We want to bring out an enclosed self-cleaning litter box for people who are out all day, often with two cats or one very big one. Plan on 30,000 a year. It has to take cats from 1.5 to 13 kg with 5 kg of litter in it, and show each cat's weight in our app. It goes in hallways and under worktops, so put away it must stand on 700 x 700 mm of floor and be no taller than 660 mm. One person should be able to lift it, so 15 kg at most without litter. The way in should be at least 220 mm clear, and an old cat shouldn't have to climb more than 200 mm at a time.

Safety sells this or kills it. Nothing may run inside unless the entrance is closed off, and a cat pushing to get in must stop everything. Whatever moves across the entrance may press on a cat with 25 N at most. With the power off, an adult must be able to free either a cat or a hand without tools. One full cleaning pass should take under 30 seconds. The waste store needs 4 litres and must be closed off from the cat between passes. Everything that gets dirty comes out without tools and goes under the tap. Marketing also wants some germ control between visits, never with a cat inside.

It runs on the 12 V, 4 A adapter we already buy, with the 5.5 x 2.5 plug. Factory cost should land near 110 euros. We mould, paint and assemble ourselves, and around us we have the usual suppliers: die casters, turning and milling shops, pressings, powder metal, rubber, springs, extrusions, thermoforming, foam converters and board assembly.

## Design

**What the cat and the hallway ask for**

The bowl carries a 13 kg cat and 5 kg of litter, about 180 N. Whatever the cat climbs on carries 130 N. I also allow 80 N of forepaws on the sweeping tool and a 50 N push on the closed door. The tool lifts about 0.5 kg of clumps, which at 192 mm from the axis is only 0.9 N m. Digging through litter costs far more, so I design for 6 N m until it is measured.

**Turn the chamber or sweep it**

A rotating drum is the obvious layout. With a 490 mm bore, 80 mm below it for a clump to fall into and a 38 mm base, it stands 608 mm before walls and rollers. It might squeeze under 660 mm, but it turns all the litter and has to be carried whole to the tap.

I keep the chamber still and sweep a comb of 242 mm radius through a removable bowl of 245 mm radius. The comb pushes clumps over a lip into a bin behind. The bin uses the corner that the sphere leaves free: about 440 cm² by 113 mm, less draft and corners, gives 4.7 L. Lip and rear wall leave just over 80 mm for a clump.

**Closing the entrance without hitting the cat**

A flap opening outward needs its own height in free floor and swings at the cat. I use a spherical visor of 288 mm radius that turns 60° upward between outer shell and liner, about the comb's own axis. The entrance looks 10° upward and is 242 mm clear.

In the visor hangs a panel on a 3 mm stainless pin. A push swings it inward and opens a normally closed switch, which disables both drives and the lamp in hardware. Two stops then take the push. It is worst at the panel's lower edge: 50 N x 218/109 is 100 N, or 50 N each.

**One drive design, used twice**

The cost aim settles this. Both axes use the same 12 V worm gearmotor (3.5 N m, 10 rpm), steel plate and 17-tooth pinion. The comb has a 60-tooth gear, the door a sector of the same pitch. Cams and microswitches mark the ends, so there are no encoders, and the worms replace brakes.

- Comb: 3.5 x 60/17 x 0.9 = 11 N m against 6 needed. At 2.8 rpm, 180° takes 10.6 s.
- Door: 1.5 N m needed. At the 0.61 A limit the motor gives 3.5 x (0.61 - 0.25)/(1.2 - 0.25) = 1.3 N m, or 4.2 N m at the door.

A worm can't be pushed back, so each pinion slips on a tolerance ring. The comb's ring slips at 5.5 N m, or 19 N m at the comb. That is above the 15 N m of forepaws at the comb's middle and below the 25 N m that the worm's 7 N m holds there. At the tips 80 N already makes 19 N m, so there the comb may sink, and the drive must then find its end switch again. The gear tooth then sees 19.4/0.060 = 323 N, about 48 MPa at the root for an 8 mm face in glass-filled nylon. The door's lighter ring slips at 1.6 N m, or 5.6 N m at the door.

Comb hubs run inside two flanged plastic bushes and the door arms run outside the same two, so one pair of seats carries both axes.

**A comb that is driven from one end**

A second motor or a cross shaft would cost money and stand in the cat's room. Instead the comb's spine is a closed box, 20 mm wide, with a welded cap and gussets to the arms. It has 31 teeth at 13 mm pitch, with gaps of 9.2 mm at their backs. Each arm slides into a hub and is locked by a sprung button that a fingertip pushes back.

**Closing off the waste**

A third motor for a bin lid fails on cost. A curved plate closes the port by its own weight, and two pegs on the comb lift it ahead of the clumps. Its forks come off their pivots when it is turned 25°, and the comb, once raised, comes out through the same opening.

**The climb**

The sill is 219 mm above the floor, too high for one climb. A step slides out 150 mm, with its tread at 160 mm, leaving 59 mm to the sill. Its rubber pads hang 3 mm off the floor, so that it slides freely and settles under a cat. Litter falls through the tread's grid and is caught inside.

**Materials and processes**

At 30,000 a year, injection moulds pay. Thermoformed shells need cheaper tools, but every screw post inside would have to be glued in.

- Outer shells, frames, base, deck and step are ABS, with main walls of 3 to 3.5 mm.
- Liners, bowl, bin and waste plate are PP, which stands urine and washing. The comb is glass-filled PP.
- Gears, hubs and door arms are glass-filled nylon. The comb's buttons and the step catch are acetal, because they slide.
- Pinions and their hubs are sintered steel, which gives teeth and a flatted bore without cutting.
- Motor plates are stamped galvanised steel. Foam strips are die cut.

One small moulded keeper does three jobs in eight places, which saves two moulds.

**Power, sensing and leads**

Four 20 kg load cells over the feet weigh the cat. A UV module and a presence sensor sit in the roof. Comb and lamp are gated by "door shut", and the sensor puts the lamp out. Motor limits of 1.47 and 0.61 A, with lamp and lights, come to 2.2 A of the adapter's 4 A.

The main board is in the dry right side. Door-drive and roof leads run over the liner, outside the chamber. Only the load cells' and step switch's leads run under the deck. Nothing that is washed carries a wire.

**Assembly and service**

Load cells, feet and deck make the base. The frames, joined by the upper liner, take hubs, comb, door arms, lower liner, board and drives, and go onto the deck as one unit. Door, front shell and side covers follow. The waste plate, bowl, bin, step and hatch go in last, by hand. To wash the bowl, the owner takes the step right out and slides the bowl forward. The bin comes out behind the hatch, so a box that stands against a wall has to be pulled forward first.

**Check against the brief**

- Size: met, 600 wide, 624 deep and 591 mm high with the step in.
- Mass: met on estimate, 13 kg; to be weighed.
- Entrance and climb: met, 242 mm clear at the ring and about 225 over the tips of the parked comb; 160 mm, then 59 mm to the sill.
- Cleaning pass: 21 s there and back, or 28 s with the door's 3.5 s each way. That is close to the 30 s allowed, so it is to be timed.
- Waste: volume met at 4.7 L. Closing it off from the cat is missed: the plate lies shut by its weight alone, about 0.4 kg, and some 3 N at its edge lifts it, which a paw can do. It needs a latch that the comb's pegs release, still to be designed. It isn't airtight either; smell is to be tested.
- Press at the entrance: missed at the clutch. With 0.9 N m of door weight, (4.2 + 0.9)/0.25 is about 20 N at the sides of the opening, where the lever is shortest. But a motor stopped short runs on until the ring slips, and (5.6 + 0.9)/0.25 is 26 N against 25. The door needs a ring that slips lower; then the press is to be measured.
- Freeing by hand: about 23 N lifts the door. The comb needs 19.4/0.242 = 80 N at its tips. That is heavy and stays open until tested with users; if they can't do it, the comb's ring must slip lower and hold less of a cat's forepaws.
- Interlocks: door shut and panel push are met in hardware. With the bowl drawn out, a hand could reach the comb while the door is shut, so a magnet sealed into a post under the bowl's rim closes a reed switch on the back of the main board, in series with the panel's. By calculation about 4 mT reaches the switch, which needs 2, and it opens before the bowl has come 40 mm; both are to be measured. A cat already inside is found by load cells, presence sensor and motor current, which need proving, above all at 1.5 kg.
- Tap washing without tools: met for comb, bowl, bin and waste plate; missed for the fixed liners, which are wiped in place. Before release the lower one must come out by hand. Its six screws sit on the frames' dry sides, so catches that a hand can reach from the chamber, and a way out, are still to be worked out. The upper one ties the frames and carries lamp, sensor and leads, so it stays and needs a loose washable lining, whose way out past the comb's hubs is still to be tried.
- 13 kg cat: missed until base and tread are stiffer. Deck and step are where I expect too much flex. Bowl and step rails leave the deck no height for deeper ribs, so before release the base needs more ribs beneath it and the tread deeper ones. Their number and depth are still to be worked out for 180 N and 130 N.
- Cat's weight in the app, and germ control: to be tested.
- Adapter: met, 2.2 A and at most 0.6 A for the 3.3 V supply, of 4 A, through a 5.5 x 2.5 socket.
- Cost: not costed; parts, moulding and assembly must be added up against 110 euros before release. Shared drives, end switches, the comb-lifted plate and the common keeper serve it.

Other weak spots: the visor, also driven from one end, may sag an estimated 5 mm against a lap of 12 mm behind the ring. A swap of the supply, a motor, the light ring or a door end switch could run a drive past its interlocks or burn the board, so each of these has a plug of its own size. Other leads still share a plug type, and the final test must catch a swap there. The model still lacks a lower liner that comes out by hand, the upper liner's loose lining, the extra ribs beneath the base, the tread's deeper ribs, the waste plate's latch and the door's lower-slipping ring.

design.py (build123d, millimetres) builds the pieces and their assembly, and ends with product, the parts list, where each made piece names the folder of its shop programs. Its other words: bodies: what moves as one, the first standing still; joins: how the copies of a body hold; joints: a tree, each at 0 in the pose drawn; stops: copies that meet at the end of a range; couples: gears, screws, belts and cables; followers: pushed along until they touch; springs: their two ends; cables: drawn only; order: each copy with the way it comes from, and how far; show: about six seconds of the product at work; limbs: a latch, tab or flap that bends as part of its piece; carries: the load of its use; yearly: how many are made in a year; spec: the ratings, loads, sizes and flows of such a product; turn: leaves its place by turning; drives: what moves each axis; tools: tool points with their payload. Part 1 of 4:

FILE: design.py
import functools
import math

from build123d import *


# Heights are measured from the dome's centre. Angles about the main axis (X) start straight down and grow toward the rear.
ADD, CUT, KEEP = Mode.ADD, Mode.SUBTRACT, Mode.INTERSECT
FAR = 400  # beyond every piece
DRAFT = 0.6
WALL = 3.5  # outer shells, base and step
INNER_WALL = 3  # frames
LINER_WALL = 3.5  # liners and basin

# Outer form
CENTRE_HEIGHT = 290
DOME_R = 300
BELLY_R = 480  # the outline's radius below the equator
REAR_FLARE = 5  # the hatch leans out below the equator, round the bin
SEAM_X = 225.5
SEAM_GAP = 0.5
TILT = 10  # the entrance looks upward
SHELL_FOOT = -129
CROWN_JOINT = (28, 298, 2)  # y, z and lean of the joint between shell and hatch
GRIP_AT, GRIP_SIZE, GRIP_FLOOR = (5, 118), (90, 26), 250
KEY_Y, KEY_TOP, KEY_PITCH, KEY_COUNT, KEY_D = -8, -59, 20, 4, 11
INLET_AT, INLET_SIZE, INLET_X, INLET_PITCH = (118, -68), (62, 30), 256, 32  # the supply socket and the rocker share a pocket in the dry cheek

# Screws for plastics
PILOT = {2.2: 1.75, 2.9: 2.3, 3.5: 2.75}
CLEAR = {2.2: 2.5, 2.9: 3.3, 3.5: 3.9}
BOSS = {2.2: 4.6, 2.9: 6, 3.5: 7.2}

# Entrance: x across, y up, z out along the entrance's axis
RING_OD, RING_ID, RING_FACE, RING_WALL = 272, 242, 278, 2.2
RING_SEAT, RING_SEAT_T, RING_SCREWS = 266, 2.5, 6
RING_MID = (RING_OD + RING_ID) / 4
GUIDE_T, GUIDE_PEG_D, GUIDE_PEG_TOP, GUIDE_PEG_ANGLE = 3, 4.2, 273.5, 150
GUIDE_OD, GUIDE_SLOT_W, GUIDE_PEG_SLOT_W, GUIDE_SLOT_RUN = RING_OD - 5.2, 6.1, 5, 0.6  # each slot is longer than wide by its run
GUIDE_GAP, GUIDE_BEVEL, NOTCH_PITCH, NOTCH_DEEP = 18, 2.5, 6, (0.4, 1.2)
RING_BOARD_Z, RING_BOARD_T, RING_BOARD_W, RING_BOARD_SPAN, RING_PEG_ANGLE = 270.3, 1, 9, 48, 21
RING_LEAD_SLOT = (12.5, 5.5)  # passes a JST PH plug of 5 ways, 11.8 x 4.5
EARS = [(-95, 152, -106, -84), (178, 42, 170, 200)]  # screw's y and z, and the ear's edges

# Door
VISOR_R, VISOR_T, VISOR_RIM, VISOR_END = 288, 2.8, 133, 217
VISOR_WING = [(VISOR_END + 6, 19), (72, 114)]  # the edge of a wing
VISOR_RIBS = [((103, 88), (VISOR_END - 1, 16.5)), ((124, 36), (196, -29))]  # along each edge, and crossed against twist, as the visor is driven from one end
VISOR_RIB_T, VISOR_RIB_R, VISOR_LOW_RIB_R = 1.6, 265, 278  # the ribs' tips: deep, and low where they pass the chute and the panel's stops
WINDOW_TOP = 96.5
PANEL_D, PANEL_TOP, PANEL_T, PANEL_LIP, PANEL_LIP_T = 234, 93.3, 2.5, 123.5, 2.3
HINGE_Y, HINGE_Z, HINGE_PIN_D, HINGE_PIN_L, KNUCKLE_X = 101, 252, 3, 105, 44
KEEPER_SCREW, KEEPER_Z, KEEPER_T, KEEPER_W = (50, 110), 250.4, 3.2, 10.6
PANEL_STOP_SCREW = (132, -8)
SHELF_Z, PANEL_SPRING_AT, PANEL_SPRING_SEAT = 248, (22, 117), 258
PANEL_SWITCH_AT, FINGER_TIP, PANEL_RIB_FOOT = (-2.5, 110.8, 236.6), 237.4, 242
SEALED_T, SEALED_PITCH, PLUNGER_X, PLUNGER_FREE, PLUNGER_TRAVEL = 5.3, 13, -2.5, 7.2, 2.1  # it opens at 6.4 +-0.2 from its holes; the panel presses it to 5.5
PANEL_SWING, DOOR_SWING = 8, 60
ARM_REACH, ARM_SCREW_PITCH, ARM_SEAT = 158, 24, 226
ARM_LEAD_HOLE = 8.5  # passes a JST PH plug of 2 ways, 5.8 x 4.5

# Chamber
CHAMBER_R = 245
FRAME_X = SEAM_X - INNER_WALL
LINER_FOOT, LINER_SCREW_R = -130.5, 132
FOAM_R, FOAM_W, FOAM_T, FOAM_SQUEEZE = 113, 8, 4, 1.2  # self-adhesive closed-cell EPDM, in the joints between lower liner and frames
UPPER_END, LOWER_END = (FRAME_X - 0.3, 106), (FRAME_X - FOAM_T + FOAM_SQUEEZE, 110)  # where each liner ends, and the radius of its opening there
UPPER_LINER_SCREWS, LOWER_LINER_SCREWS = (-100, -140), (-68, -35, 45)
LIP_ANGLE, PORT_TOP, LIP_R, LIP_T, LIP_HALF = 61, 134, 255, 2.6, 195  # the waste port lies between these two angles
FOAM_SPAN = 90 + LIP_ANGLE
CHUTE_R, CHUTE_END = 127, 241
WELL_Y, WELL_SIZE, WELL_FLOOR = -45, (104, 46), 215
UV_X, UV_SCREW_PITCH, SENSOR_X, SENSOR_SCREW_PITCH, MODULE_SEAT = -22, 36, 28, 24, 222
BASIN_RIM, BASIN_FLARE, BASIN_CREST_R, BASIN_FLANGE_R = -132.5, -137, 212.8, 215.2  # the rim flares out under the liner's edge and catches what drips from it
BASIN_FOOT_R, BASIN_FOOT_Y, BASIN_SKID, BASIN_GRIP, LITTER_MARKS = 130, -95, 78, (36, 26), (-158, -178)
BASIN_GATE_Z = -CHAMBER_R - LINER_WALL - 0.5
BASIN_MAGNET_AT = (210.2, 0, -146.5)  # under the rim, across the right frame from the reed switch on the main board's back
RUNNER_X, SIDE_RUNNER_X, RUNNER_HIGH, RUNNER_BUMP = 85, 121.5, 4, 1.2  # the basin slides level on runners that stand over the base's ribs, above the screws' heads
BIN_FRONT_R, BIN_REAR_R, BIN_HALF, BIN_TOP, BIN_WALL, BIN_RAIL, BIN_CORNER = 217, 308, 216, -128, 2.2, 8, 12  # 4.7 l; an 80 mm clump passes between lip and rear wall
ODOUR_R, ODOUR_T, ODOUR_END, ODOUR_ARM_X, ODOUR_LIFT = 253, 3, 218.5, 221.8, 74  # it runs 110 ahead of the comb's middle, and still falls back by its weight
FORK_ANGLE, FORK_RELEASE, HEEL_SLOPE = -90, 25, 50  # its forks pass the collars' flats only when lifted 25 degrees; the sloping heels draw them on
ARM_NOTCH_R, ARM_NOTCH_END = 120, 153  # the upper liner's ends are cut back for the odour plate's arms
ROOF_LEADS, DOOR_LEADS, ROOF_LEAD_ANGLE, ROOF_LEAD_STEP, ROOF_LEAD_R, WIRE_COMB_X, WIRE_COMB_GAP = 5, 6, -140, 0.8, 250, 90, 1.2

# Scoop
SCOOP_R, SCOOP_PARK, SCOOP_SWEEP = 242, -82, 180
COMB_BACK, COMB_TIP, SPINE_TOP = 31, 38, 52  # the comb stands ahead of the axis and thins to its tips, so that clumps slide off it at the lip
TOOTH_W, TOOTH_PITCH, TOOTH_COUNT = 3.8, 13, 31
SPINE_MID, SPINE_END, SPINE_W, SPINE_WALL, SPINE_CAP_T = 142, 94, 20, 2.8, 2.4  # a closed box, as the comb is driven from one end
WELD_BEAD, SCOOP_GUSSET, SCOOP_GATE_AT = 1.2, (130, 30), (0, SPINE_MID + 0.5)
SCOOP_ELBOW, SCOOP_ARM_W, SCOOP_ARM_IN, SCOOP_ARM_OUT = (86, 42), 38, 208.4, 212.7
SPINE_R = (SCOOP_ARM_IN**2 + (SPINE_MID - SPINE_END) ** 2) / (2 * (SPINE_MID - SPINE_END))
SCOOP_ARM_LEAD = math.degrees(math.atan2(SCOOP_ELBOW[1], SCOOP_ELBOW[0]))
SCOOP_ARM_ANGLE = SCOOP_PARK + SCOOP_ARM_LEAD
LIFT_PEG_R, LIFT_PEG_D = 70, 9

# Both pivots, as distances from the middle plane
JAW_X, HUB_FLOOR, HUB_BACK, HUB_END, HUB_D, HUB_SCREW_R = 206, 213, 216, 238, 64, 11.3
HUB_BORE, HUB_KEY_W, HUB_KEY_ANGLES, SPIGOT_D = 22.6, 3.4, (45, 135, 225, 315), 14
BUTTON_D, BUTTON_TIP, BUTTON_TRAVEL, BUTTON_CHAMFER, ARM_RAMP = 15, 208.7, 4.8, 1.5, (14, 3)  # a fingertip follows the button through the arm
BUSH_BORE, BUSH_OD, BUSH_L, BUSH_FLANGE, BUSH_T, BUSH_SEAT = 30, 34, 16, 42, 2, 218.2  # flanged plain bush 30 x 34 x 16, ISO 3547
COLLAR_D, COLLAR_FLATS = 45, 38.6

# Drives
MODULE, PINION_TEETH, GEAR_TEETH, SECTOR_TEETH, BACKLASH = 2, 17, 60, 17, 0.4
GEAR_IN, GEAR_OUT, PINION_ANGLE = 232.5, 240.5, 45
PINION_JOURNAL, PINION_BORE, CLUTCH_FLANGE, CLUTCH_SHOULDER = 14, 16, 19, GEAR_OUT + 0.2  # seats of a tolerance ring 14 x 16, the slip clutch
CENTRES = MODULE * (PINION_TEETH + GEAR_TEETH) / 2
PLATE_X, PLATE_T, PLATE_CORNER_R = 244.5, 2, 6
PINION_ENDS = (SEAM_X + 1.5, PLATE_X - 1)
PLATE_CORNERS = [(-20, 18), (97, -7), (97, -81), (10, -93)]
MOTOR_POSTS = [(88, -16), (88, -72), (24, -82)]
MOTOR_HOLES = [(x, y) for x in (-35, 13) for y in (-15, 15)]  # worm gear motor 58 x 40: M4 at 48 x 30
MOTOR_THREAD, WASHER_T = 6, 0.9
CAM_R, CAM_D, SCOOP_CAM, DOOR_CAM = 44, 14, -40, 0
CAM_SPARE = 0.3  # what the cam still rises at each end
SCOOP_OVERRUN, DOOR_OVERRUN = 2, 0.5  # to the stops; the door, whose torque is low, runs onto them
SWITCH_T, SWITCH_PITCH, SWITCH_HOLE, SWITCH_TAGS = 6.4, 9.5, 2.35, (-8, 0.8, 8)  # subminiature microswitch 20 x 10
SWITCH_BACK, SWITCH_KEEPER_AT = 2.9, (-3.6, -12.9)
LEVER_HINGE, LEVER_REST, LEVER_PRESSED, ROLLER_ON_LEVER, ROLLER_AT, ROLLER_D = (-8.6, 7.6), 13, 11.5, (16, 2.9), 7.3, 4.8
ROLLER_TOP = 13.3  # pressed, from the switch's holes; it trips at 14.5 +-0.8

# Frames and boards, as y and z
VISOR_NOTCH_R, CUP_SEAT, FRAME_GATE_Y = 149, 225.5, 85
DECK_SCREWS_AT = [(y, -222) for y in (-48, 0, 48)]
TAIL_SCREW_AT = (200, 200)  # x and y; through a tab and the deck into the base, it holds a frame's tail down against a cat on the sill
TAIL_TAB_W, TAIL_PAD, TAIL_SEAT = 24, 0.8, 4  # the tab's width, and how far over the deck it lies and its screw's head bears
BOARD_T = 1.6
MAIN_BOARD_SIZE, MAIN_BOARD_Z, MAIN_BOARD_X, MAIN_BOARD_HOLES = (120, 70), -155, 232, (110, 60)
KEY_BOARD_SIZE, KEY_BOARD_Y, KEY_BOARD_X, KEY_STRIP_X, KEY_SPINE_Y = (34, 76), -1, 266.9, 273.1, 19
SOCKET_AT, ROCKER_AT = ((INLET_AT[0], INLET_AT[1] + s * INLET_PITCH / 2) for s in (-1, 1))
ROCKER_HOLE, PANEL_THIN = 20, 2
ROOF_LEAD_HOLE, ROOF_LEAD_HOLE_D, SUPPLY_Z, HARNESS_Z, HARNESS_W = (-143, -25), 15, -172, -202, 86
MAGNET_AT, MAGNET_D, MAGNET_L = (216, 76, 146), 6, 15  # in the hatch, across the right frame from the reed switch
REED_X, REED_FLANGE_T, REED_HOLES = 230, 3.2, [(-7.2, -7), (-7.2, 7)]
KEY_SOCKET_AT, BEEPER_AT = (6, -102), (4, -146)
TIE_HOLE, TIE_PITCH, TIE_HIGH = 4, 8, 4.6
ARM_TIE_R, DOOR_TIE_AT, MOTOR_TIE_AT = 105, (10, -38), (80.5, -44)

# Sockets of the main board: ways, pitch, place along the edge, and the edge (0 top, 180 bottom, -90 rear)
ZH, PH, XH = 1.5, 2, 2.5
SOCKET_SIZES = {ZH: (4.5, 0.35, 5.65, 3.7), PH: (3.9, 1.35, 6.25, 4.8), XH: (4.9, 2.3, 9.2, 6.1)}  # JST ZH, PH and XH, side entry: width beyond the pins, back, mouth, height
PLUG_OUT = 2
END_WAYS = ("supply", "door motor", "door open", "door shut")  # these plugs use only their end ways, so that no smaller plug can bridge them
PORTS = {
    "ring": (5, PH, -42.5, 0), "sensor": (3, PH, -31.5, 0), "lamp": (3, ZH, -22.5, 0), "scoop home": (2, ZH, -14, 0),
    "panel": (2, PH, -6.5, 0), "keys": (6, PH, KEY_SOCKET_AT[0], 0), "scoop end": (2, ZH, 19, 0), "scoop motor": (2, XH, 30, 0), "hatch": (2, PH, 39.5, 0),
    "door motor": (3, XH, -41, 180), "door open": (4, ZH, -29, 180), "door shut": (5, ZH, 42, 180),
    "front right cell": (4, PH, -15.5, 180), "step out": (2, ZH, -6, 180), "front left cell": (4, PH, 3.5, 180), "rear left cell": (4, PH, 18, 180), "rear right cell": (4, PH, 29.5, 180),
    "supply": (4, XH, SUPPLY_Z - MAIN_BOARD_Z, -90),
}

# Base and deck
FLOOR_Z, DECK_UNDER = -282, -255
FLOOR_TOP, DECK_TOP = FLOOR_Z + WALL, DECK_UNDER + WALL
BASE_FLARE, BASE_REAR_R, BASE_SHOULDER, TONGUE_HALF, TONGUE_Y = 18.5, 327, -88, 165, -150
BASE_SCREWS_AT = [(s * x, y) for s in (1, -1) for x, y in ((68, -132), (130, -141), (22, -55), (22, 72), (196, -40), (196, 40), (70, 150), (60, 275))]
CELL_X, CELL_FEET, CELL_L, CELL_W, CELL_SEAT = 146, (-132, 215), 80, 12.7, -270  # bar load cell 80 x 12.7 x 12.7
CELL_FIXED_HOLES, FOOT_SEAT = (55, 70), 5.6  # from the foot; under the foot's screw
HARNESS_X, CROSSING_Y = 178, 116
RAIL_X, RAIL_W, RAIL_END, RAIL_TOP, RAIL_WALL = 105, 30, 100, -255.3, 2.5
RAIL_CAM, RAIL_CAM_AT = 3.6, 28  # height of the cam on a rail, and how far from the end the switch meets it
RAIL_PLAY = {-1: 0.3, 1: 0.8}  # the left rail, which presses the switch, guides; the right one floats

# Step; front radius, half width and corner radius, each as: size at the top, even taper, tuck at the bottom, and how late the tuck sets in
STEP_PLAN = [(282, 9.5, 23.5, 8), (221.5, 3.5, 38, 6.5), (45, 0, 8, 12)]
STEP_TOP, STEP_TRAVEL, STEP_ROWS = -129.5, 150, 16
RECESS_ROOF, RECESS_BACK, RECESS_W, RECESS_CORNER = -223, 260, (95, 114), 7
SLOT_X, SLOT_L, SLOT_DEEP = 187, 12, 1.5
OVAL_Z, OVAL_SIZE, OVAL_BACK, OVAL_T, OVAL_SCREW_PITCH = -174.5, (45, 18), -281.9, 2.6, 18
TREAD_TOP, TREAD_T, TREAD_R, LEG_X, LEG_TIP = -130, 3, 221.5, 124, -262.8
TRAY_FLOOR = [(-140, -211), (-112, -233)]  # y and z: the tread's lower floor, and the trough behind it, which pass under the basin
TRAY_BACK, TRAY_CURB, TRAY_FOOT = -100, 3.5, (60, -170)
CATCH_Y, CATCH_Z, CATCH_T, CATCH_SWING, TRUNNION_D = -205, -265.5, 3, 1, 5
CATCH_POST_Y, CATCH_KNEE, CATCH_SPRING_Y, HOOK_Y, HOOK_L = -266, -190, -166, 88, 8
CATCH_PIP = (0, CATCH_Y + 6)
STEP_PADS = [(s * x, y) for s in (1, -1) for x, y in ((35, -208), (100, -185))]

# Hatch latch
TAB_W, TAB_FRONT, TAB_L, TAB_TOP = 36, 45.5, 12, 301
LATCH_TRAVEL, LATCH_FOOT, BOLT_TOP, BOLT_T, BOLT_TIP, WING_L = 6, 274, 292.6, 3.5, 23, 34
LATCH_SCREWS_AT, LATCH_SPRING_Z, LATCH_SPRING_END, COVER_T = [(-30, 66), (30, 66)], 277.4, 77.5, 2.5

# Coil springs: wire, outside diameter, active coils, free length, fitted length
BUTTON_SPRING = (0.7, 9, 10, 36, HUB_END - BUTTON_TIP - 2)
PANEL_SPRING = (0.6, 7, 5, 18.5, PANEL_SPRING_SEAT - SHELF_Z)
CATCH_SPRING = (0.6, 8, 4, 16, CATCH_Z - CATCH_T - FLOOR_TOP)
LATCH_SPRING = (0.55, 6.4, 9, 26, LATCH_SPRING_END - TAB_FRONT - TAB_L)

ENTRANCE = Rot(90 - TILT, 0, 0)
RIGHT = Plane.YZ


def sin(a):
    return math.sin(math.radians(a))


def cos(a):
    return math.cos(math.radians(a))


def tan(a):
    return math.tan(math.radians(a))


def polar(r, angle):
    """y and z of a point about the main axis."""
    return r * sin(angle), -r * cos(angle)


def around(r, angle):
    return r * cos(angle), r * sin(angle)


def paired(places):
    return [(s * x, y) for s in (1, -1) for x, y in places]


PINION_AT = polar(CENTRES, PINION_ANGLE)
CHEEK_SCREWS_AT = [(-112, -155), (112, -155), polar(165, 92), polar(165, 126)]
RING_SCREWS_AT = [around(RING_MID, 360 * k / RING_SCREWS) for k in range(RING_SCREWS)]
GUIDE_PEG_AT = around(RING_MID, GUIDE_PEG_ANGLE)
RING_PEGS_AT = [around(RING_MID, 90 + s * RING_PEG_ANGLE) for s in (1, -1)]
KEYS_AT = [(KEY_Y, KEY_TOP - k * KEY_PITCH) for k in range(KEY_COUNT)]
KEY_MID = KEY_TOP - (KEY_COUNT - 1) * KEY_PITCH / 2
KEY_SCREWS_AT = [(KEY_Y, KEY_MID + s * KEY_PITCH) for s in (1, -1)]
MAIN_SCREWS_AT = [(a * MAIN_BOARD_HOLES[0] / 2, MAIN_BOARD_Z + b * MAIN_BOARD_HOLES[1] / 2) for a in (1, -1) for b in (1, -1)]
PLATE_HOLES_AT = [(PINION_AT[0] + y, PINION_AT[1] - x) for x, y in MOTOR_HOLES]
PLATE_TIE_HOLES = [(y + s * TIE_PITCH / 2, z) for y, z in (DOOR_TIE_AT, MOTOR_TIE_AT) for s in (1, -1)]
PLATE_HOLES = [([PINION_AT], 15), ([(0, 0)], SPIGOT_D + 0.3), (PLATE_HOLES_AT, 4.4), (MOTOR_POSTS, CLEAR[3.5]), (PLATE_TIE_HOLES, TIE_HOLE)]
UV_SCREWS_AT = [(UV_X + s * UV_SCREW_PITCH / 2, WELL_Y) for s in (1, -1)]
SENSOR_SCREWS_AT = [(SENSOR_X + s * SENSOR_SCREW_PITCH / 2, WELL_Y) for s in (1, -1)]
ARM_SCREWS_AT = [(ARM_REACH, s * ARM_SCREW_PITCH / 2) for s in (1, -1)]
HUB_SCREWS_AT = paired([(HUB_SCREW_R, 0)])
PANEL_SWITCH_SCREWS_AT = [(PANEL_SWITCH_AT[0] + s * SEALED_PITCH / 2, PANEL_SWITCH_AT[1]) for s in (1, -1)]
REED_SCREWS_AT = [(MAGNET_AT[1] + y, MAGNET_AT[2] + z) for y, z in REED_HOLES]
LIP_DEPTH = math.sqrt((VISOR_R - VISOR_T - PANEL_LIP_T) ** 2 - PANEL_LIP**2) - HINGE_Z
PANEL_STOP_Z = HINGE_Z + LIP_DEPTH / cos(PANEL_SWING) - (HINGE_Y - PANEL_STOP_SCREW[1] + KEEPER_W / 2) * tan(PANEL_SWING)
CELLS = [(s * CELL_X, y, 1 if y < 0 else -1) for s in (1, -1) for y in CELL_FEET]  # the foot's x and y, and the way to the fixed end
CELL_SCREWS_AT = [(x, y + way * d) for x, y, way in CELLS for d in CELL_FIXED_HOLES]
SCOOP_ENDS, DOOR_ENDS = (SCOOP_CAM, SCOOP_CAM + SCOOP_SWEEP), (DOOR_CAM, DOOR_CAM - DOOR_SWING)
STEP_SWITCH_Y = RAIL_END - RAIL_CAM_AT - STEP_TRAVEL
STEP_SWITCH = Location((RAIL_W / 2 + RAIL_CAM - RAIL_X + ROLLER_TOP - 0.15, STEP_SWITCH_Y - ROLLER_AT, FLOOR_TOP + 6), (0, 0, 90))


# Features and forms that the pieces share

def block(x0=-FAR, x1=FAR, y0=-FAR, y1=FAR, z0=-FAR, z1=FAR):
    return Solid.make_box(x1 - x0, y1 - y0, z1 - z0, Plane((x0, y0, z0)))


def polygon(points):
    return Face(Wire.make_polygon([Vector(*p) for p in points]))


def tapered(face, root, tip, draft=DRAFT):
    """A flat face drawn from height root to height tip, narrowing on the way."""
    face = Pos(0, 0, root) * face
    way = Vector(0, 0, tip - root)
    face = face if face.normal_at().dot(way) > 0 else -face
    return Solid.extrude_taper(face, way, draft) if draft else Solid.extrude(face, way)


def wedge(x0, x1, y0, y1, root, tip, draft=DRAFT):
    """A drafted block with these sizes at its tip."""
    g = abs(tip - root) * tan(draft)
    return tapered(polygon([(x0 - g, y0 - g), (x1 + g, y0 - g), (x1 + g, y1 + g), (x0 - g, y1 + g)]), root, tip, draft)


def across(points, x0=-FAR, x1=FAR):
    """An outline in y and z, drawn along X."""
    return Solid.extrude(polygon([(x0, y, z) for y, z in points]), (x1 - x0, 0, 0))


def turned(points, angle=360):
    """An outline in radius and height, turned about Z from the X axis."""
    return Solid.revolve(polygon([(r, 0, z) for r, z in points]), angle, Axis.Z)


def cone(place, root, tip, d, draft=DRAFT):
    """A round post, d across at its tip."""
    plane = Plane((*place, root), x_dir=(1, 0, 0), z_dir=(0, 0, tip - root))
    high = abs(tip - root)
    return Solid.make_cone(d / 2 + high * tan(draft), d / 2, high, plane) if draft else Solid.make_cylinder(d / 2, high, plane)


def bosses(places, root, tip, d, draft=DRAFT):
    add([cone(p, root, tip, d, draft) for p in places])


def holes(places, mouth, floor, d, draft=0):
    add([cone(p, mouth, floor, d, draft) for p in places], mode=CUT)


def pilots(places, mouth, floor, size):
    """Drafted holes for screws that cut their own thread."""
    holes(places, mouth, floor, PILOT[size] - 2 * (abs(floor - mouth) - 5) * tan(DRAFT), DRAFT)


def ribs(lines, root, tip, t):
    add([Pos(*a) * Rot(0, 0, math.degrees(math.atan2(b[1] - a[1], b[0] - a[0]))) * wedge(0, math.dist(a, b), -t / 2, t / 2, root, tip) for a, b in lines])


def hoop(r0, r1, root, tip, angle=360, draft=DRAFT):
    """A round rib with these radii at its tip."""
    g = abs(tip - root) * tan(draft)
    return turned([(r0 - g, root), (r1 + g, root), (r1, tip), (r0, tip)], angle)


def both_sides(solid):
    """A solid drawn on the right side's plane, and its twin on the left."""
    right = RIGHT.location * solid
    return [right, right.mirror(Plane.YZ)]


def ball(r, seam=(0, 0, -1)):
    return Solid.make_sphere(r, Plane((0, 0, 0), x_dir=seam, z_dir=(1, 0, 0)))


@functools.cache
def egg(inset=0.0, seam=90):
    """The outer form: a half sphere on a fuller belly."""
    r, belly, foot = DOME_R - inset, BELLY_R - inset, FLOOR_Z
    low = [Vector(DOME_R - BELLY_R + math.sqrt(belly**2 - z**2), 0, z) for z in (foot / 2, foot)]
    edges = [Edge.make_three_point_arc((0, 0, r), (r * cos(45), 0, r * sin(45)), (r, 0, 0)), Edge.make_three_point_arc((r, 0, 0), *low), Edge.make_line(low[1], (0, 0, foot)), Edge.make_line((0, 0, foot), (0, 0, r))]
    return Solid.revolve(Face(Wire(edges)).rotate(Axis.Z, seam), 360, Axis.Z)


@functools.cache
def brow(inset=0.0):
    """The same form for the front shell, whose dome is turned about the main axis."""
    return (ball(DOME_R - inset) & block(z0=0)) + (egg(inset) & block(z1=0))


@functools.cache
def bell(inset=0.0):
    """The form of the rear: the same dome on a flaring skirt."""
    r, foot = DOME_R - inset, FLOOR_Z
    touch, hem = (r * cos(REAR_FLARE), 0, r * sin(REAR_FLARE)), (r / cos(REAR_FLARE) - foot * tan(REAR_FLARE), 0, foot)
    edges = [Edge.make_three_point_arc((0, 0, r), (r * cos(45), 0, r * sin(45)), touch), Edge.make_line(touch, hem), Edge.make_line(hem, (0, 0, foot)), Edge.make_line((0, 0, foot), (0, 0, r))]
    return Solid.revolve(Face(Wire(edges)).rotate(Axis.Z, -90), 360, Axis.Z)


def behind_crown(gap=0.0):
    y, z, lean = CROWN_JOINT
    return across([(y + gap + (h - z) * tan(lean), h) for h in (-2 * FAR, 2 * FAR)] + [(2 * FAR, 2 * FAR), (2 * FAR, -2 * FAR)])


def sector(start, end, x0=-FAR, x1=FAR):
    """All that lies between two angles about the main axis."""
    return across([(0, 0), *(polar(2 * FAR, start + (end - start) * k / 3) for k in range(4))], x0, x1)


def ears(gap=0.0):
    """The front shell's right ears, on the entrance's axes."""
    return [wedge(FRAME_X, SEAM_X + 8, y0 - gap, y1 + gap, z + 70, z - 9) for _, z, y0, y1 in EARS]


def switch_angles(ends):
    """Where the two limit switches' rollers lie, each on the flank of the cam at that end."""
    apart = (CAM_D + ROLLER_D) / 2
    r = CAM_R + apart - CAM_SPARE
    ahead = math.degrees(math.acos((CAM_R**2 + r**2 - apart**2) / (2 * CAM_R * r)))
    return [a + (ahead if a == max(ends) else -ahead) for a in ends]


def switch_places(ends):
    return [Rot(0, 0, a) * Pos(-ROLLER_AT, CAM_SPARE - CAM_R - CAM_D / 2 - ROLLER_TOP) for a in switch_angles(ends)]


def switch_keepers(ends):
    return [tuple((place * Pos(*SWITCH_KEEPER_AT)).position)[:2] for place in switch_places(ends)]


def switch_pegs(place):
    return [tuple((place * Pos(s * SWITCH_PITCH / 2, 0)).position)[:2] for s in (1, -1)]


def tooth(count):
    """One involute tooth on the X axis, 20 degrees pressure angle."""
    pitch = MODULE * count / 2
    base, tip, root = pitch * cos(20), pitch + MODULE, pitch - 1.25 * MODULE
    involute = lambda r: math.sqrt((r / base) ** 2 - 1) - math.acos(base / r)
    half = lambda r: math.degrees((math.pi * MODULE - BACKLASH) / (4 * pitch) + involute(pitch) - involute(r))
    start = max(base, root - 0.5)
    flank = lambda s: [around(r, s * half(r)) for r in (start, pitch, tip)]
    foot = [around(root - 1, s * half(start)) for s in (-1, 1)]
    low, high = flank(-1), flank(1)
    return Face(Wire([Edge.make_line(foot[0], low[0]), Edge.make_three_point_arc(*low), Edge.make_line(low[2], high[2]), Edge.make_three_point_arc(*high[::-1]), Edge.make_line(high[0], foot[1]), Edge.make_line(*foot[::-1])]))


def root_radius(count):
    return MODULE * (count / 2 - 1.25)


# Outer shells

def make_front_shell():
    inward = ENTRANCE.inverse()
    with BuildPart() as shell:
        add([e for ear in ears() for e in (ear, ear.mirror(Plane.YZ))])
        add([wedge(x - 1, x + 1, BOLT_TOP + 0.6, DOME_R + 5, 60, 15) for x in (-6, 6)])  # strikes for the hatch's bolt
        add(cone((0, 0), RING_FACE, RING_SEAT - RING_SEAT_T, RING_OD + 8, 1))
        add(inward * brow(WALL / 2), mode=KEEP)
        add(inward * (brow() - brow(WALL)))
        add(inward * block(-SEAM_X, SEAM_X, z0=SHELL_FOOT), mode=KEEP)
        add(inward * behind_crown(), mode=CUT)
        holes([(0, 0)], DOME_R + 10, RING_SEAT, RING_OD + 2, 1)  # the ring's seat
        add(block(-4, 4, -RING_OD / 2 - 0.6, 3 - RING_OD / 2, RING_SEAT - 0.4), mode=CUT)  # clears the ring's gate mark
        holes([(0, 0)], RING_SEAT + 1, RING_SEAT - 20, RING_ID + 6)
        holes(RING_SCREWS_AT, RING_SEAT + 1, RING_SEAT - 10, CLEAR[2.9])
        with BuildSketch(Plane.XY.offset(RING_SEAT)), Locations((0, RING_MID + 0.5)):  # the ring board's lead
            RectangleRounded(*RING_LEAD_SLOT, 1)
        extrude(amount=-10, taper=DRAFT, mode=CUT)
        bosses([GUIDE_PEG_AT], RING_SEAT, GUIDE_PEG_TOP, GUIDE_PEG_D)  # clocks the light guide
        add(ear_pins(), mode=CUT)
    return shell.part


def ear_pins(reach=SEAM_X + 1):
    return [pin for y, z, *_ in EARS for pin in both_sides(cone((y, z), reach, FRAME_X - 0.5, CLEAR[3.5], 0))]


def cheek_body():
    """A cheek on the right side's plane."""
    onto = RIGHT.location.inverse()
    with BuildPart() as cheek:
        add(onto * (egg(0, 180) & block(x0=SEAM_X + SEAM_GAP)))
        with BuildPart(mode=CUT):
            add(onto * (egg(WALL, 180) & block(x0=SEAM_X - 5)))
            with BuildSketch(Plane.XY.offset(GRIP_FLOOR - 3)), Locations(GRIP_AT):
                SlotOverall(GRIP_SIZE[0] + 4, GRIP_SIZE[1] + 4)
            extrude(amount=50, taper=-2, mode=CUT)
            add([cone(p, DOME_R, CUP_SEAT + INNER_WALL, BOSS[3.5] - 0.4) for p in CHEEK_SCREWS_AT], mode=CUT)
        with BuildSketch(Plane.XY.offset(GRIP_FLOOR)), Locations(GRIP_AT):
            SlotOverall(GRIP_SIZE[0] - 2, GRIP_SIZE[1] - 2)
        extrude(amount=50, taper=-2, mode=CUT)  # carrying grip
        pilots(CHEEK_SCREWS_AT, CUP_SEAT + INNER_WALL, CUP_SEAT + 21.5, 3.5)
    return cheek.part


def make_right_cheek():
    long, wide = INLET_SIZE
    with BuildPart() as cheek:
        bosses(KEY_SCREWS_AT, DOME_R, KEY_STRIP_X + 1.4, BOSS[2.9])
        with BuildSketch(Plane.XY.offset(INLET_X - PANEL_THIN)), Locations(INLET_AT):
            SlotOverall(long + 5, wide + 5, rotation=90)
        extrude(amount=40, taper=-2)
        add(RIGHT.location.inverse() * egg(WALL / 2, 180), mode=KEEP)
        add(cheek_body())
        with BuildSketch(Plane.XY.offset(INLET_X)), Locations(INLET_AT):
            SlotOverall(long, wide, rotation=90)
        extrude(amount=40, taper=-2, mode=CUT)
        with BuildSketch(Plane.XY.offset(INLET_X)), Locations(SOCKET_AT):  # DC barrel socket, M12 with two flats
            Circle(6.1)
            Rectangle(14, 11.2, mode=KEEP)
        extrude(amount=-PANEL_THIN, mode=CUT)
        holes([ROCKER_AT], INLET_X, INLET_X - PANEL_THIN, ROCKER_HOLE)  # round rocker switch
        add(cheek_holes(), mode=CUT)
        for y, z in KEY_SCREWS_AT:
            pilots([(y, z)], KEY_STRIP_X, DOME_R - BELLY_R + math.sqrt((BELLY_R - WALL) ** 2 - z**2), 2.9)
    return cheek.part


def cheek_holes():
    keys = [cone(p, KEY_STRIP_X, DOME_R + 1, KEY_D + 0.5, 1) for p in KEYS_AT]
    return keys + [cone((BEEPER_AT[0] + y, BEEPER_AT[1] + z), 265, 282, 2.6, 1) for y in (-5, 0, 5) for z in (-5, 0, 5)]  # for the beeper


def make_left_cheek():
    with BuildPart() as cheek:
        add(cheek_body().mirror(Plane.YZ))
    return cheek.part


def make_key_strip():
    onto = RIGHT.location.inverse()
    with BuildPart() as strip:
        bosses(KEYS_AT, KEY_STRIP_X, DOME_R, KEY_D - 0.3)
        add(onto * egg(0.8, 180), mode=KEEP)
        with BuildSketch(Plane.XY.offset(KEY_STRIP_X)):
            with Locations((KEY_SPINE_Y, KEY_MID)):
                RectangleRounded(10, KEY_COUNT * KEY_PITCH - 12, 2)
            with Locations(*KEYS_AT):
                Rectangle(KEY_SPINE_Y - KEY_Y, 5, align=(Align.MIN, Align.CENTER))  # a springy arm for each key
            with Locations(*[((KEY_Y + KEY_SPINE_Y) / 2, z) for _, z in KEY_SCREWS_AT]):
                SlotCenterToCenter(KEY_SPINE_Y - KEY_Y, 6.6)  # the screws stand in line with the keys
        extrude(amount=1.4)
        with BuildPart(mode=CUT):
            bosses(KEYS_AT, KEY_STRIP_X, DOME_R, KEY_D - 3)
            add(onto * egg(2.3, 180), mode=KEEP)
            holes(KEYS_AT, DOME_R, KEY_STRIP_X, 2, 1)  # leaves the pin that presses the switch
        bosses(KEY_SCREWS_AT, KEY_STRIP_X, KEY_BOARD_X + BOARD_T, 6.2)
        holes(KEY_SCREWS_AT, KEY_BOARD_X, KEY_STRIP_X + 1.4, CLEAR[2.9], 1)
    return strip.part


def make_rear_hatch():
    rear, post, tip = TAB_FRONT + TAB_L + LATCH_TRAVEL, [MAGNET_AT[:2]], MAGNET_AT[2] - MAGNET_L / 2
    with BuildPart() as hatch:
        bosses(post, tip + 70, tip, MAGNET_D + 3)  # carries the magnet
        bosses(LATCH_SCREWS_AT, DOME_R, LATCH_FOOT - 0.2, BOSS[2.9])
        ribs([((s * (TAB_W / 2 + 3.5), TAB_FRONT), (s * (TAB_W / 2 + 3.5), rear + 10)) for s in (1, -1)], DOME_R, LATCH_FOOT + COVER_T + 0.3, 2)  # hold the latch's wings down
        ribs([((0, rear + 2), (0, LATCH_SPRING_END - 1))], DOME_R, LATCH_SPRING_Z + LATCH_SPRING[1] / 2 + 0.4, 2)  # holds its spring down
        add(bell(WALL / 2), mode=KEEP)
        add(bell() - bell(WALL))
        add(block(-SEAM_X, SEAM_X, z0=DECK_TOP), mode=KEEP)
        add(behind_crown(SEAM_GAP), mode=KEEP)
        add(tab_slot(), mode=CUT)
        pilots(LATCH_SCREWS_AT, LATCH_FOOT - 1, LATCH_FOOT + 16, 2.9)
        holes(post, tip, tip + MAGNET_L, MAGNET_D + 0.06, DRAFT)
        add(cone(post[0], tip, tip + 60, MAGNET_D - 1.7) & bell(WALL), mode=CUT)
    return hatch.part


def tab_slot():
    return wedge(-TAB_W / 2 - 0.3, TAB_W / 2 + 0.3, TAB_FRONT - 0.1, TAB_FRONT + TAB_L + LATCH_TRAVEL - 0.1, DOME_R + 2, 287)


def under_bolt():
    under = BOLT_TOP - BOLT_T
    return across([(TAB_FRONT + 0.4, LATCH_FOOT), (TAB_FRONT + 0.18, under), (BOLT_TIP + 2.5, under), (BOLT_TIP, BOLT_TOP - 1), (-FAR, BOLT_TOP - 1), (-FAR, LATCH_FOOT)])


def make_hatch_latch():
    rear, under = TAB_FRONT + TAB_L, BOLT_TOP - BOLT_T
    with BuildPart() as latch:
        with BuildSketch(Plane.XY.offset(LATCH_FOOT)), Locations((0, TAB_FRONT + TAB_L / 2)):
            Rectangle(TAB_W + 0.2, TAB_L)
        extrude(amount=TAB_TOP - LATCH_FOOT, taper=DRAFT)
        add(under_bolt(), mode=CUT)
        fillet(latch.edges().group_by(Axis.Z)[-1], 3.5)
        add(across([(TAB_FRONT + 1, under), (TAB_FRONT + 1, BOLT_TOP), (BOLT_TIP, BOLT_TOP), (BOLT_TIP, BOLT_TOP - 1), (BOLT_TIP + 2.5, under)]) & wedge(-10, 10, 0, rear, under, BOLT_TOP, 1))  # bolt: the shell's edge pushes it back as the hatch swings shut on its foot
        add([block(s * (TAB_W / 2 + 2.5) - 3.5, s * (TAB_W / 2 + 2.5) + 3.5, TAB_FRONT + 1, TAB_FRONT + 1 + WING_L, LATCH_FOOT, LATCH_FOOT + COVER_T) for s in (1, -1)])  # wings, long so that it doesn't cock
        add(wedge(2.6 - TAB_W / 2, TAB_W / 2 - 2.6, TAB_FRONT + 2.8, rear - 2.6, LATCH_FOOT, TAB_TOP - 2.6), mode=CUT)
    return latch.part


def make_latch_cover():
    top = LATCH_FOOT - 0.2
    with BuildPart() as cover:
        with BuildSketch(Plane.XY.offset(top)), Locations((0, LATCH_SCREWS_AT[0][1])):
            RectangleRounded(72, WING_L + LATCH_TRAVEL + 4, 4)
        extrude(amount=-COVER_T)
        add(wedge(-5.6, 5.6, LATCH_SPRING_END - 12.5, LATCH_SPRING_END + 2, top, LATCH_SPRING_Z + 4))
        add(wedge(-3.5, 3.5, LATCH_SPRING_END - 15, LATCH_SPRING_END - 0.03, LATCH_SPRING_Z + 5, top), mode=CUT)  # the spring's trough
        holes(LATCH_SCREWS_AT, top, top - COVER_T, CLEAR[2.9])
    return cover.part


# Entrance

def make_entrance_ring():
    out, inner, under = RING_OD / 2, RING_ID / 2, RING_FACE - RING_WALL
    with BuildPart() as ring:
        add(turned([(inner, RING_SEAT + GUIDE_T), (inner + 0.2, RING_FACE), (out - 0.25, RING_FACE), (out, RING_SEAT), (out - 2, RING_SEAT), (out - 2.3, under), (inner + 2.3, under), (inner + 2, RING_SEAT + GUIDE_T)]))
        fillet(ring.edges().group_by(Axis.Z)[-1], 0.8)
        bosses(RING_SCREWS_AT, under, RING_SEAT, 5.6)
        bosses(RING_PEGS_AT, under, RING_BOARD_Z + RING_BOARD_T, 3.6)
        bosses(RING_PEGS_AT, under, RING_BOARD_Z, 1.9)
        pilots(RING_SCREWS_AT, RING_SEAT, under, 2.9)
    return ring.part


def guide_gap():
    """The gap between the light guide's ends. Their 45 degree bevels turn the light of the LEDs over them into the ring."""
    half, knee = GUIDE_GAP / 2, RING_SEAT + GUIDE_BEVEL
    side = [(half + GUIDE_BEVEL, RING_SEAT), (half, knee), (half, RING_SEAT + GUIDE_T)]
    return Solid.extrude(polygon([(x, 100, z) for x, z in side] + [(-x, 100, z) for x, z in side[::-1]]), (0, 60, 0))


def make_light_guide():
    out, (least, most) = GUIDE_OD / 2, NOTCH_DEEP
    with BuildPart() as guide:
        with BuildSketch(Plane.XY.offset(RING_SEAT)):
            Circle(out)
            Circle(RING_ID / 2, mode=CUT)
            for a in range(NOTCH_PITCH * 3 // 2, 180, NOTCH_PITCH):  # notches throw the light inward; they deepen as it fades
                with Locations(*[Rot(0, 0, 90 + s * a) * Pos(out + 2 - least - (most - least) * a / 180, 0) for s in (1, -1)]):
                    RegularPolygon(2, 4, mode=CUT)
            with PolarLocations(RING_MID, RING_SCREWS):  # radial slots centre it on the ring's bosses, however each moulding shrinks
                SlotCenterToCenter(GUIDE_SLOT_RUN, GUIDE_SLOT_W, mode=CUT)
            with Locations(GUIDE_PEG_AT):
                SlotCenterToCenter(GUIDE_SLOT_RUN, GUIDE_PEG_SLOT_W, rotation=GUIDE_PEG_ANGLE, mode=CUT)
        extrude(amount=GUIDE_T)
        add(guide_gap(), mode=CUT)
        bosses(RING_PEGS_AT, RING_SEAT + GUIDE_T, RING_BOARD_Z, 3.4)  # hold the board on its pegs
    return guide.part


def visor_rib(start, end, high=45):
    """A rib under the visor that slopes with it, and so is as thick at both ends."""
    a, b = (p + Vector(0, 0, math.sqrt(VISOR_RIB_R**2 - p.length**2) - 1) for p in (start, end))
    aside = (end - start).cross(Vector(0, 0, 1)).normalized()
    section = [a + aside * s * (VISOR_RIB_T / 2 + h * tan(DRAFT)) + Vector(0, 0, h) for s, h in ((1, 0), (1, high), (-1, high), (-1, 0))]
    return Solid.extrude(polygon(section), b - a)

def make_door_carrier():
    inside, ring = VISOR_R - VISOR_T, VISOR_RIM - 4
    x, y = KEEPER_SCREW
    with BuildPart() as carrier:
        add(hoop(ring - VISOR_RIB_T / 2, ring + VISOR_RIB_T / 2, VISOR_R, 228))
        for s, t in ((1, 1), (1, -1), (-1, 1), (-1, -1)):
            edge, brace = ([Vector(s * a, t * b) for a, b in line] for line in VISOR_RIBS)
            add([visor_rib(*edge), visor_rib(*brace)])
            ribs([[tuple(edge[0].normalized() * r)[:2] for r in (ring, edge[0].length + 1.5)]], VISOR_R, 220, VISOR_RIB_T)  # joins the edge's rib squarely to the round one
        add([ball(VISOR_RIB_R), ball(VISOR_LOW_RIB_R) & wedge(1 - VISOR_RIM, VISOR_RIM - 1, -2 * VISOR_RIM, 1, 200, VISOR_R)], mode=CUT)
        add(cone((0, 0), 200, VISOR_R, 2 * VISOR_RIM - 10.4, 0), mode=CUT)
        add([wedge(*sorted((s * a, s * b)), WINDOW_TOP + 0.6, HINGE_Y + 4, VISOR_R, KEEPER_Z) for s in (1, -1) for a, b in ((KNUCKLE_X + 0.6, KNUCKLE_X + 3.2), (HINGE_PIN_L / 2 + 0.4, HINGE_PIN_L / 2 + 2.4))])  # saddles and end stops of the hinge pin
        bosses(paired([(x, y)]), VISOR_R, KEEPER_Z, BOSS[2.9])
        bosses(PANEL_SWITCH_SCREWS_AT, VISOR_R, PANEL_SWITCH_AT[2] + SEALED_T, BOSS[2.2])
        bosses(paired([PANEL_SPRING_AT]), VISOR_R, PANEL_SPRING_SEAT - 2, PANEL_SPRING[1] + 3.6)
        bosses(paired([PANEL_STOP_SCREW]), VISOR_R, PANEL_STOP_Z, BOSS[3.5])
        add(carrier_ends(VISOR_END))
        add(ball(VISOR_R - VISOR_T / 2), mode=KEEP)
        with BuildPart():
            add(cone((0, 0), 200, VISOR_R + 1, 2 * VISOR_RIM - 1.4, 1))
            wing = [(a, -b) for a, b in VISOR_WING[::-1]] + VISOR_WING
            add(tapered(polygon(wing + [(-a, -b) for a, b in wing]), 170, VISOR_R + 1, 1))
            add(block(-VISOR_END, VISOR_END), mode=KEEP)
            add(ball(VISOR_R) - ball(inside), mode=KEEP)
        add(door_window(), mode=CUT)
        arcs = carrier.edges().filter_by(GeomType.CIRCLE).filter_by(lambda e: e.length > 30 and ring < e.radius < ring + VISOR_RIB_T)
        fillet(arcs.filter_by(lambda e: abs((e @ 0).length - inside) < 0.01), VISOR_T / 4)  # the round rib's root
        add(both_sides(carrier_foot()))
        add(carrier_pins(ARM_SEAT), mode=CUT)
        half = HINGE_PIN_D / 2 + 0.05
        add(across([(HINGE_Y - half - 0.05, KEEPER_Z), (HINGE_Y + half + 0.05, KEEPER_Z), (HINGE_Y + half, HINGE_Z + half), (HINGE_Y - half, HINGE_Z + half)], -KNUCKLE_X - 5, KNUCKLE_X + 5), mode=CUT)
        pilots(paired([(x, y)]), KEEPER_Z, KEEPER_Z + 8.5, 2.9)
        pilots(PANEL_SWITCH_SCREWS_AT, PANEL_SWITCH_AT[2] + SEALED_T, PANEL_SWITCH_AT[2] + 21, 2.2)
        pilots(paired([PANEL_STOP_SCREW]), PANEL_STOP_Z, PANEL_STOP_Z + 14, 2.9)
        holes(paired([PANEL_SPRING_AT]), SHELF_Z, PANEL_SPRING_SEAT, PANEL_SPRING[1] + 0.5, 1)
    return carrier.part


def carrier_ends(out):
    return [wedge(*sorted((s * (out - 2.6), s * (out + 5))), -18, 18, VISOR_R, VISOR_NOTCH_R + 2) & block(-out, out) for s in (1, -1)]


def carrier_foot():
    """The two bosses that an arm is screwed to, and the webs that tie them together round the lead's hole."""
    with BuildPart(mode=Mode.PRIVATE) as foot:
        bosses([(t, r) for r, t in ARM_SCREWS_AT], VISOR_END - 1, ARM_SEAT, BOSS[2.9])
        ribs([((0, r + s * (ARM_LEAD_HOLE / 2 + 1.4)), (t, r + s * 2)) for r, t in ARM_SCREWS_AT for s in (1, -1)], VISOR_END - 1, ARM_SEAT, 1.6)
    return foot.part


def carrier_pins(reach):
    """The screw holes and the lead's hole in the carrier's ends."""
    return [pin for y, d in ((ARM_SCREW_PITCH / 2, PILOT[2.9] - 0.15), (-ARM_SCREW_PITCH / 2, PILOT[2.9] - 0.15), (0, ARM_LEAD_HOLE)) for pin in both_sides(cone((y, ARM_REACH), reach, VISOR_END - 4, d))]


def door_window():
    return cone((0, 0), VISOR_R + 5, 255, RING_ID - 0.2, 1) - across([(WINDOW_TOP - 0.3, 250), (WINDOW_TOP + 0.5, 296), (FAR, 296), (FAR, 250)])


def make_door_panel():
    r, behind = PANEL_D / 2, VISOR_R - VISOR_T
    height = lambda sphere, radius: math.sqrt(sphere**2 - radius**2)
    with BuildPart() as panel:
        add(across([(PANEL_TOP - 3, VISOR_R), (PANEL_TOP - 0.7, VISOR_R), (PANEL_TOP + 0.3, SHELF_Z - 2.5), (PANEL_TOP - 2, SHELF_Z - 2.5)], -KNUCKLE_X, KNUCKLE_X))
        for x, end in ((0, HINGE_Y + 1), *paired([(PANEL_SPRING_AT[0], PANEL_SPRING_AT[1] + 3)])):  # ribs tie the finger and the springs' tails to the panel
            rib = [(PANEL_TOP - 34, VISOR_R), (PANEL_TOP - 2, VISOR_R), (PANEL_TOP - 1, SHELF_Z - 1), (end + 0.1, SHELF_Z - 1), (end, SHELF_Z - 3.5), (HINGE_Y, PANEL_RIB_FOOT), (PANEL_TOP - 3, PANEL_RIB_FOOT)]
            add(across(rib) & wedge(x - 0.65, x + 0.65, 0, VISOR_RIM, VISOR_R, PANEL_RIB_FOOT - 1))
        add(ball(VISOR_R - PANEL_T / 2), mode=KEEP)
        with BuildPart():
            add(ball(VISOR_R) - ball(VISOR_R - PANEL_T))
            add(cone((0, 0), 255, VISOR_R + 1, PANEL_D - 0.9, 1), mode=KEEP)
            add(across([(PANEL_TOP + 0.4, 250), (PANEL_TOP - 0.7, VISOR_R + 8), (FAR, VISOR_R + 8), (FAR, 250)]), mode=CUT)
        lip = [(r - 3, height(VISOR_R - 1, r - 3)), (r - 0.3, height(VISOR_R - 1, r - 0.3)), (r + 0.5, height(behind, r + 0.5)), (PANEL_LIP, height(behind, PANEL_LIP)), (PANEL_LIP + 0.05, height(behind - PANEL_LIP_T, PANEL_LIP)), (r - 2.8, height(behind - PANEL_LIP_T, r - 2.8))]
        add(turned(lip, 180).rotate(Axis.Z, 180))  # the lower half's lip shuts against the carrier
        with BuildSketch(Plane.XY.offset(SHELF_Z)):
            with Locations((0, PANEL_TOP - 1)):
                Rectangle(2 * KNUCKLE_X, HINGE_Y - PANEL_TOP + 4.6, align=(Align.CENTER, Align.MIN))
            with Locations(*paired([PANEL_SPRING_AT])):  # tails for the springs
                Polygon((-9, HINGE_Y - PANEL_SPRING_AT[1]), (9, HINGE_Y - PANEL_SPRING_AT[1]), (5, 0), (-5, 0), align=None)
                Circle(5)
        extrude(amount=-2.5)
        add([wedge(*sorted((s * (KNUCKLE_X - 3.5), s * (KNUCKLE_X + 1))), PANEL_TOP - 1, HINGE_Y + 3.4, SHELF_Z, HINGE_Z + 3.5) & block(-KNUCKLE_X, KNUCKLE_X) for s in (1, -1)])  # knuckles
        add(wedge(-4, 4, HINGE_Y, HINGE_Y + 2.5, SHELF_Z - 2.5, FINGER_TIP))  # presses the switch
        bosses(paired([PANEL_SPRING_AT]), SHELF_Z, SHELF_Z + 5, 4)  # guide the springs
        add(knuckle_pins(KNUCKLE_X), mode=CUT)
    return panel.part


def knuckle_pins(reach):
    return both_sides(cone((HINGE_Y, HINGE_Z), reach, KNUCKLE_X - 4, HINGE_PIN_D + 0.25, 0))


def make_hinge_pin():
    with BuildPart() as pin:
        Cylinder(HINGE_PIN_D / 2, HINGE_PIN_L)
    return pin.part


def make_pin_keeper():  # two hold the hinge pin, two stop the panel's lip, and four hold the limit switches
    reach = KEEPER_SCREW[1] - HINGE_Y
    with BuildPart() as keeper:
        with BuildSketch(), Locations((0, -reach / 2)):
            RectangleRounded(KEEPER_W, reach + 8, 1.5)
        extrude(amount=-KEEPER_T)
        holes([(0, 0)], 0, -KEEPER_T, CLEAR[2.9])
    return keeper.part


def arm_hub(top):
    """The sleeve that runs on the outside of the bush."""
    add(cone((0, 0), top, SEAM_X + 0.3, BUSH_OD + 5.6))
    holes([(0, 0)], SEAM_X, GEAR_OUT, BUSH_OD + 0.25)


def arm_feet(top):
    """Two cups that stand on the carrier's bosses, and the hole for the door switch's lead."""
    bosses(ARM_SCREWS_AT, top, ARM_SEAT, 11.6)
    holes(ARM_SCREWS_AT, top, ARM_SEAT + 2.5, 6.8, DRAFT)
    holes(ARM_SCREWS_AT, ARM_SEAT, top, CLEAR[2.9])
    holes([(ARM_REACH, 0)], ARM_SEAT, top, ARM_LEAD_HOLE)


def arm_outline():
    return Face(Wire.make_polygon([(0, -19), (ARM_REACH + 7, -19), (ARM_REACH + 7, 19), (0, 19)]))


def make_door_arm():
    top = GEAR_IN - 0.5
    with BuildPart() as arm:
        with BuildSketch(Plane.XY.offset(top)) as blade:
            add(arm_outline())
            fillet(blade.vertices().group_by(Axis.X)[-1], 6)
            Circle(BUSH_OD / 2 + 6)
        extrude(amount=-3)
        ribs([((70, y), (ARM_REACH - 10, y)) for y in (-17, 17)], top, top + 6, 2)
        arm_hub(top)
        arm_feet(top)
        holes([(ARM_TIE_R, s * TIE_PITCH / 2) for s in (1, -1)], top, top - 3, TIE_HOLE)
    return arm.part


def cam(angle):
    """The round cam on a gear's back."""
    place = [around(CAM_R, angle)]
    bosses(place, HUB_END, SEAM_X + 0.8, CAM_D - 0.05)
    holes(place, SEAM_X, HUB_END, CAM_D - 4.6, DRAFT)


def make_door_gear_arm():
    root, step = root_radius(GEAR_TEETH), 360 / GEAR_TEETH
    span = SECTOR_TEETH * step
    with BuildPart() as arm:
        with BuildSketch(Plane.XY.offset(GEAR_OUT)) as web:
            add(arm_outline())
            fillet(web.vertices().group_by(Axis.X)[-1], 6)
            Circle(CAM_R + CAM_D / 2 + 2)
        extrude(amount=HUB_END - GEAR_OUT)
        add(turned([(CAM_R, HUB_END), (root - 3.4, HUB_END), (root - 3.3, GEAR_IN), (root, GEAR_IN), (root, GEAR_OUT), (CAM_R, GEAR_OUT)], span).rotate(Axis.Z, 180 - span / 2))
        with BuildSketch(Plane.XY.offset(GEAR_IN)), PolarLocations(0, SECTOR_TEETH, 180 - (span - step) / 2, span):
            add(tooth(GEAR_TEETH))
        extrude(amount=GEAR_OUT - GEAR_IN)
        ribs([((18, y), (ARM_REACH - 10, y)) for y in (-17, 17)] + [(around(24, a), around(root - 2, a)) for a in (140, 167, 193, 220)], HUB_END, GEAR_IN, 1.8)
        bosses([(0, 0)], HUB_END, GEAR_IN - 3, 51)
        holes([(0, 0)], GEAR_OUT, GEAR_IN - 0.5, 46, DRAFT)  # room for the idle cap
        arm_hub(GEAR_IN - 2)
        cam(-90 - TILT - DOOR_CAM)
        arm_feet(GEAR_OUT)
        ribs([[(r + s * (ARM_LEAD_HOLE / 2 + 0.9), t) for r, t in ARM_SCREWS_AT] for s in (1, -1)], HUB_END, ARM_SEAT, 1.1)  # webs tie the cups together, as they carry the door's torque
    return arm.part


# Side frames

def lugs():
    """The right frame's lugs behind the front shell's ears, before they are trimmed to the shell."""
    return [RIGHT.location.inverse() * ENTRANCE * block(FRAME_X - INNER_WALL, FRAME_X + 1, y0 - 4.4, y1 + 4.4, z - 12.5, z + 50) for _, z, y0, y1 in EARS]


def end_stop(angle, onward):
    """A low block that cups the cam when it has run to that angle."""
    arc = hoop(CAM_R - 3.5, CAM_R + 3, SEAM_X, SEAM_X + 3, 18).rotate(Axis.Z, angle - 99 + 9 * onward)
    return arc - cone(polar(CAM_R, angle), SEAM_X + 4, SEAM_X, CAM_D, 0)


def tail_tab():
    """The tab at a frame's tail. It has a rib along each edge, and an open slot for its screw."""
    (x, y), half, tip = TAIL_SCREW_AT, TAIL_TAB_W / 2, TAIL_SCREW_AT[0] - 5
    under, top = DECK_TOP + TAIL_PAD + 0.1, DECK_TOP + TAIL_SEAT - 0.1
    with BuildPart(mode=Mode.PRIVATE) as tab:
        add(wedge(y - half, y + half, under, top, FRAME_X, tip))
        add([wedge(y + s * (half - 1.5) - 0.8, y + s * (half - 1.5) + 0.8, under + 1, DECK_TOP + BIN_RAIL - 1.5, FRAME_X, tip + 1) for s in (1, -1)])
        add(wedge(y - CLEAR[3.5] / 2, y + CLEAR[3.5] / 2, -FAR, 0, tip, x + CLEAR[3.5] / 2), mode=CUT)
    return tab.part
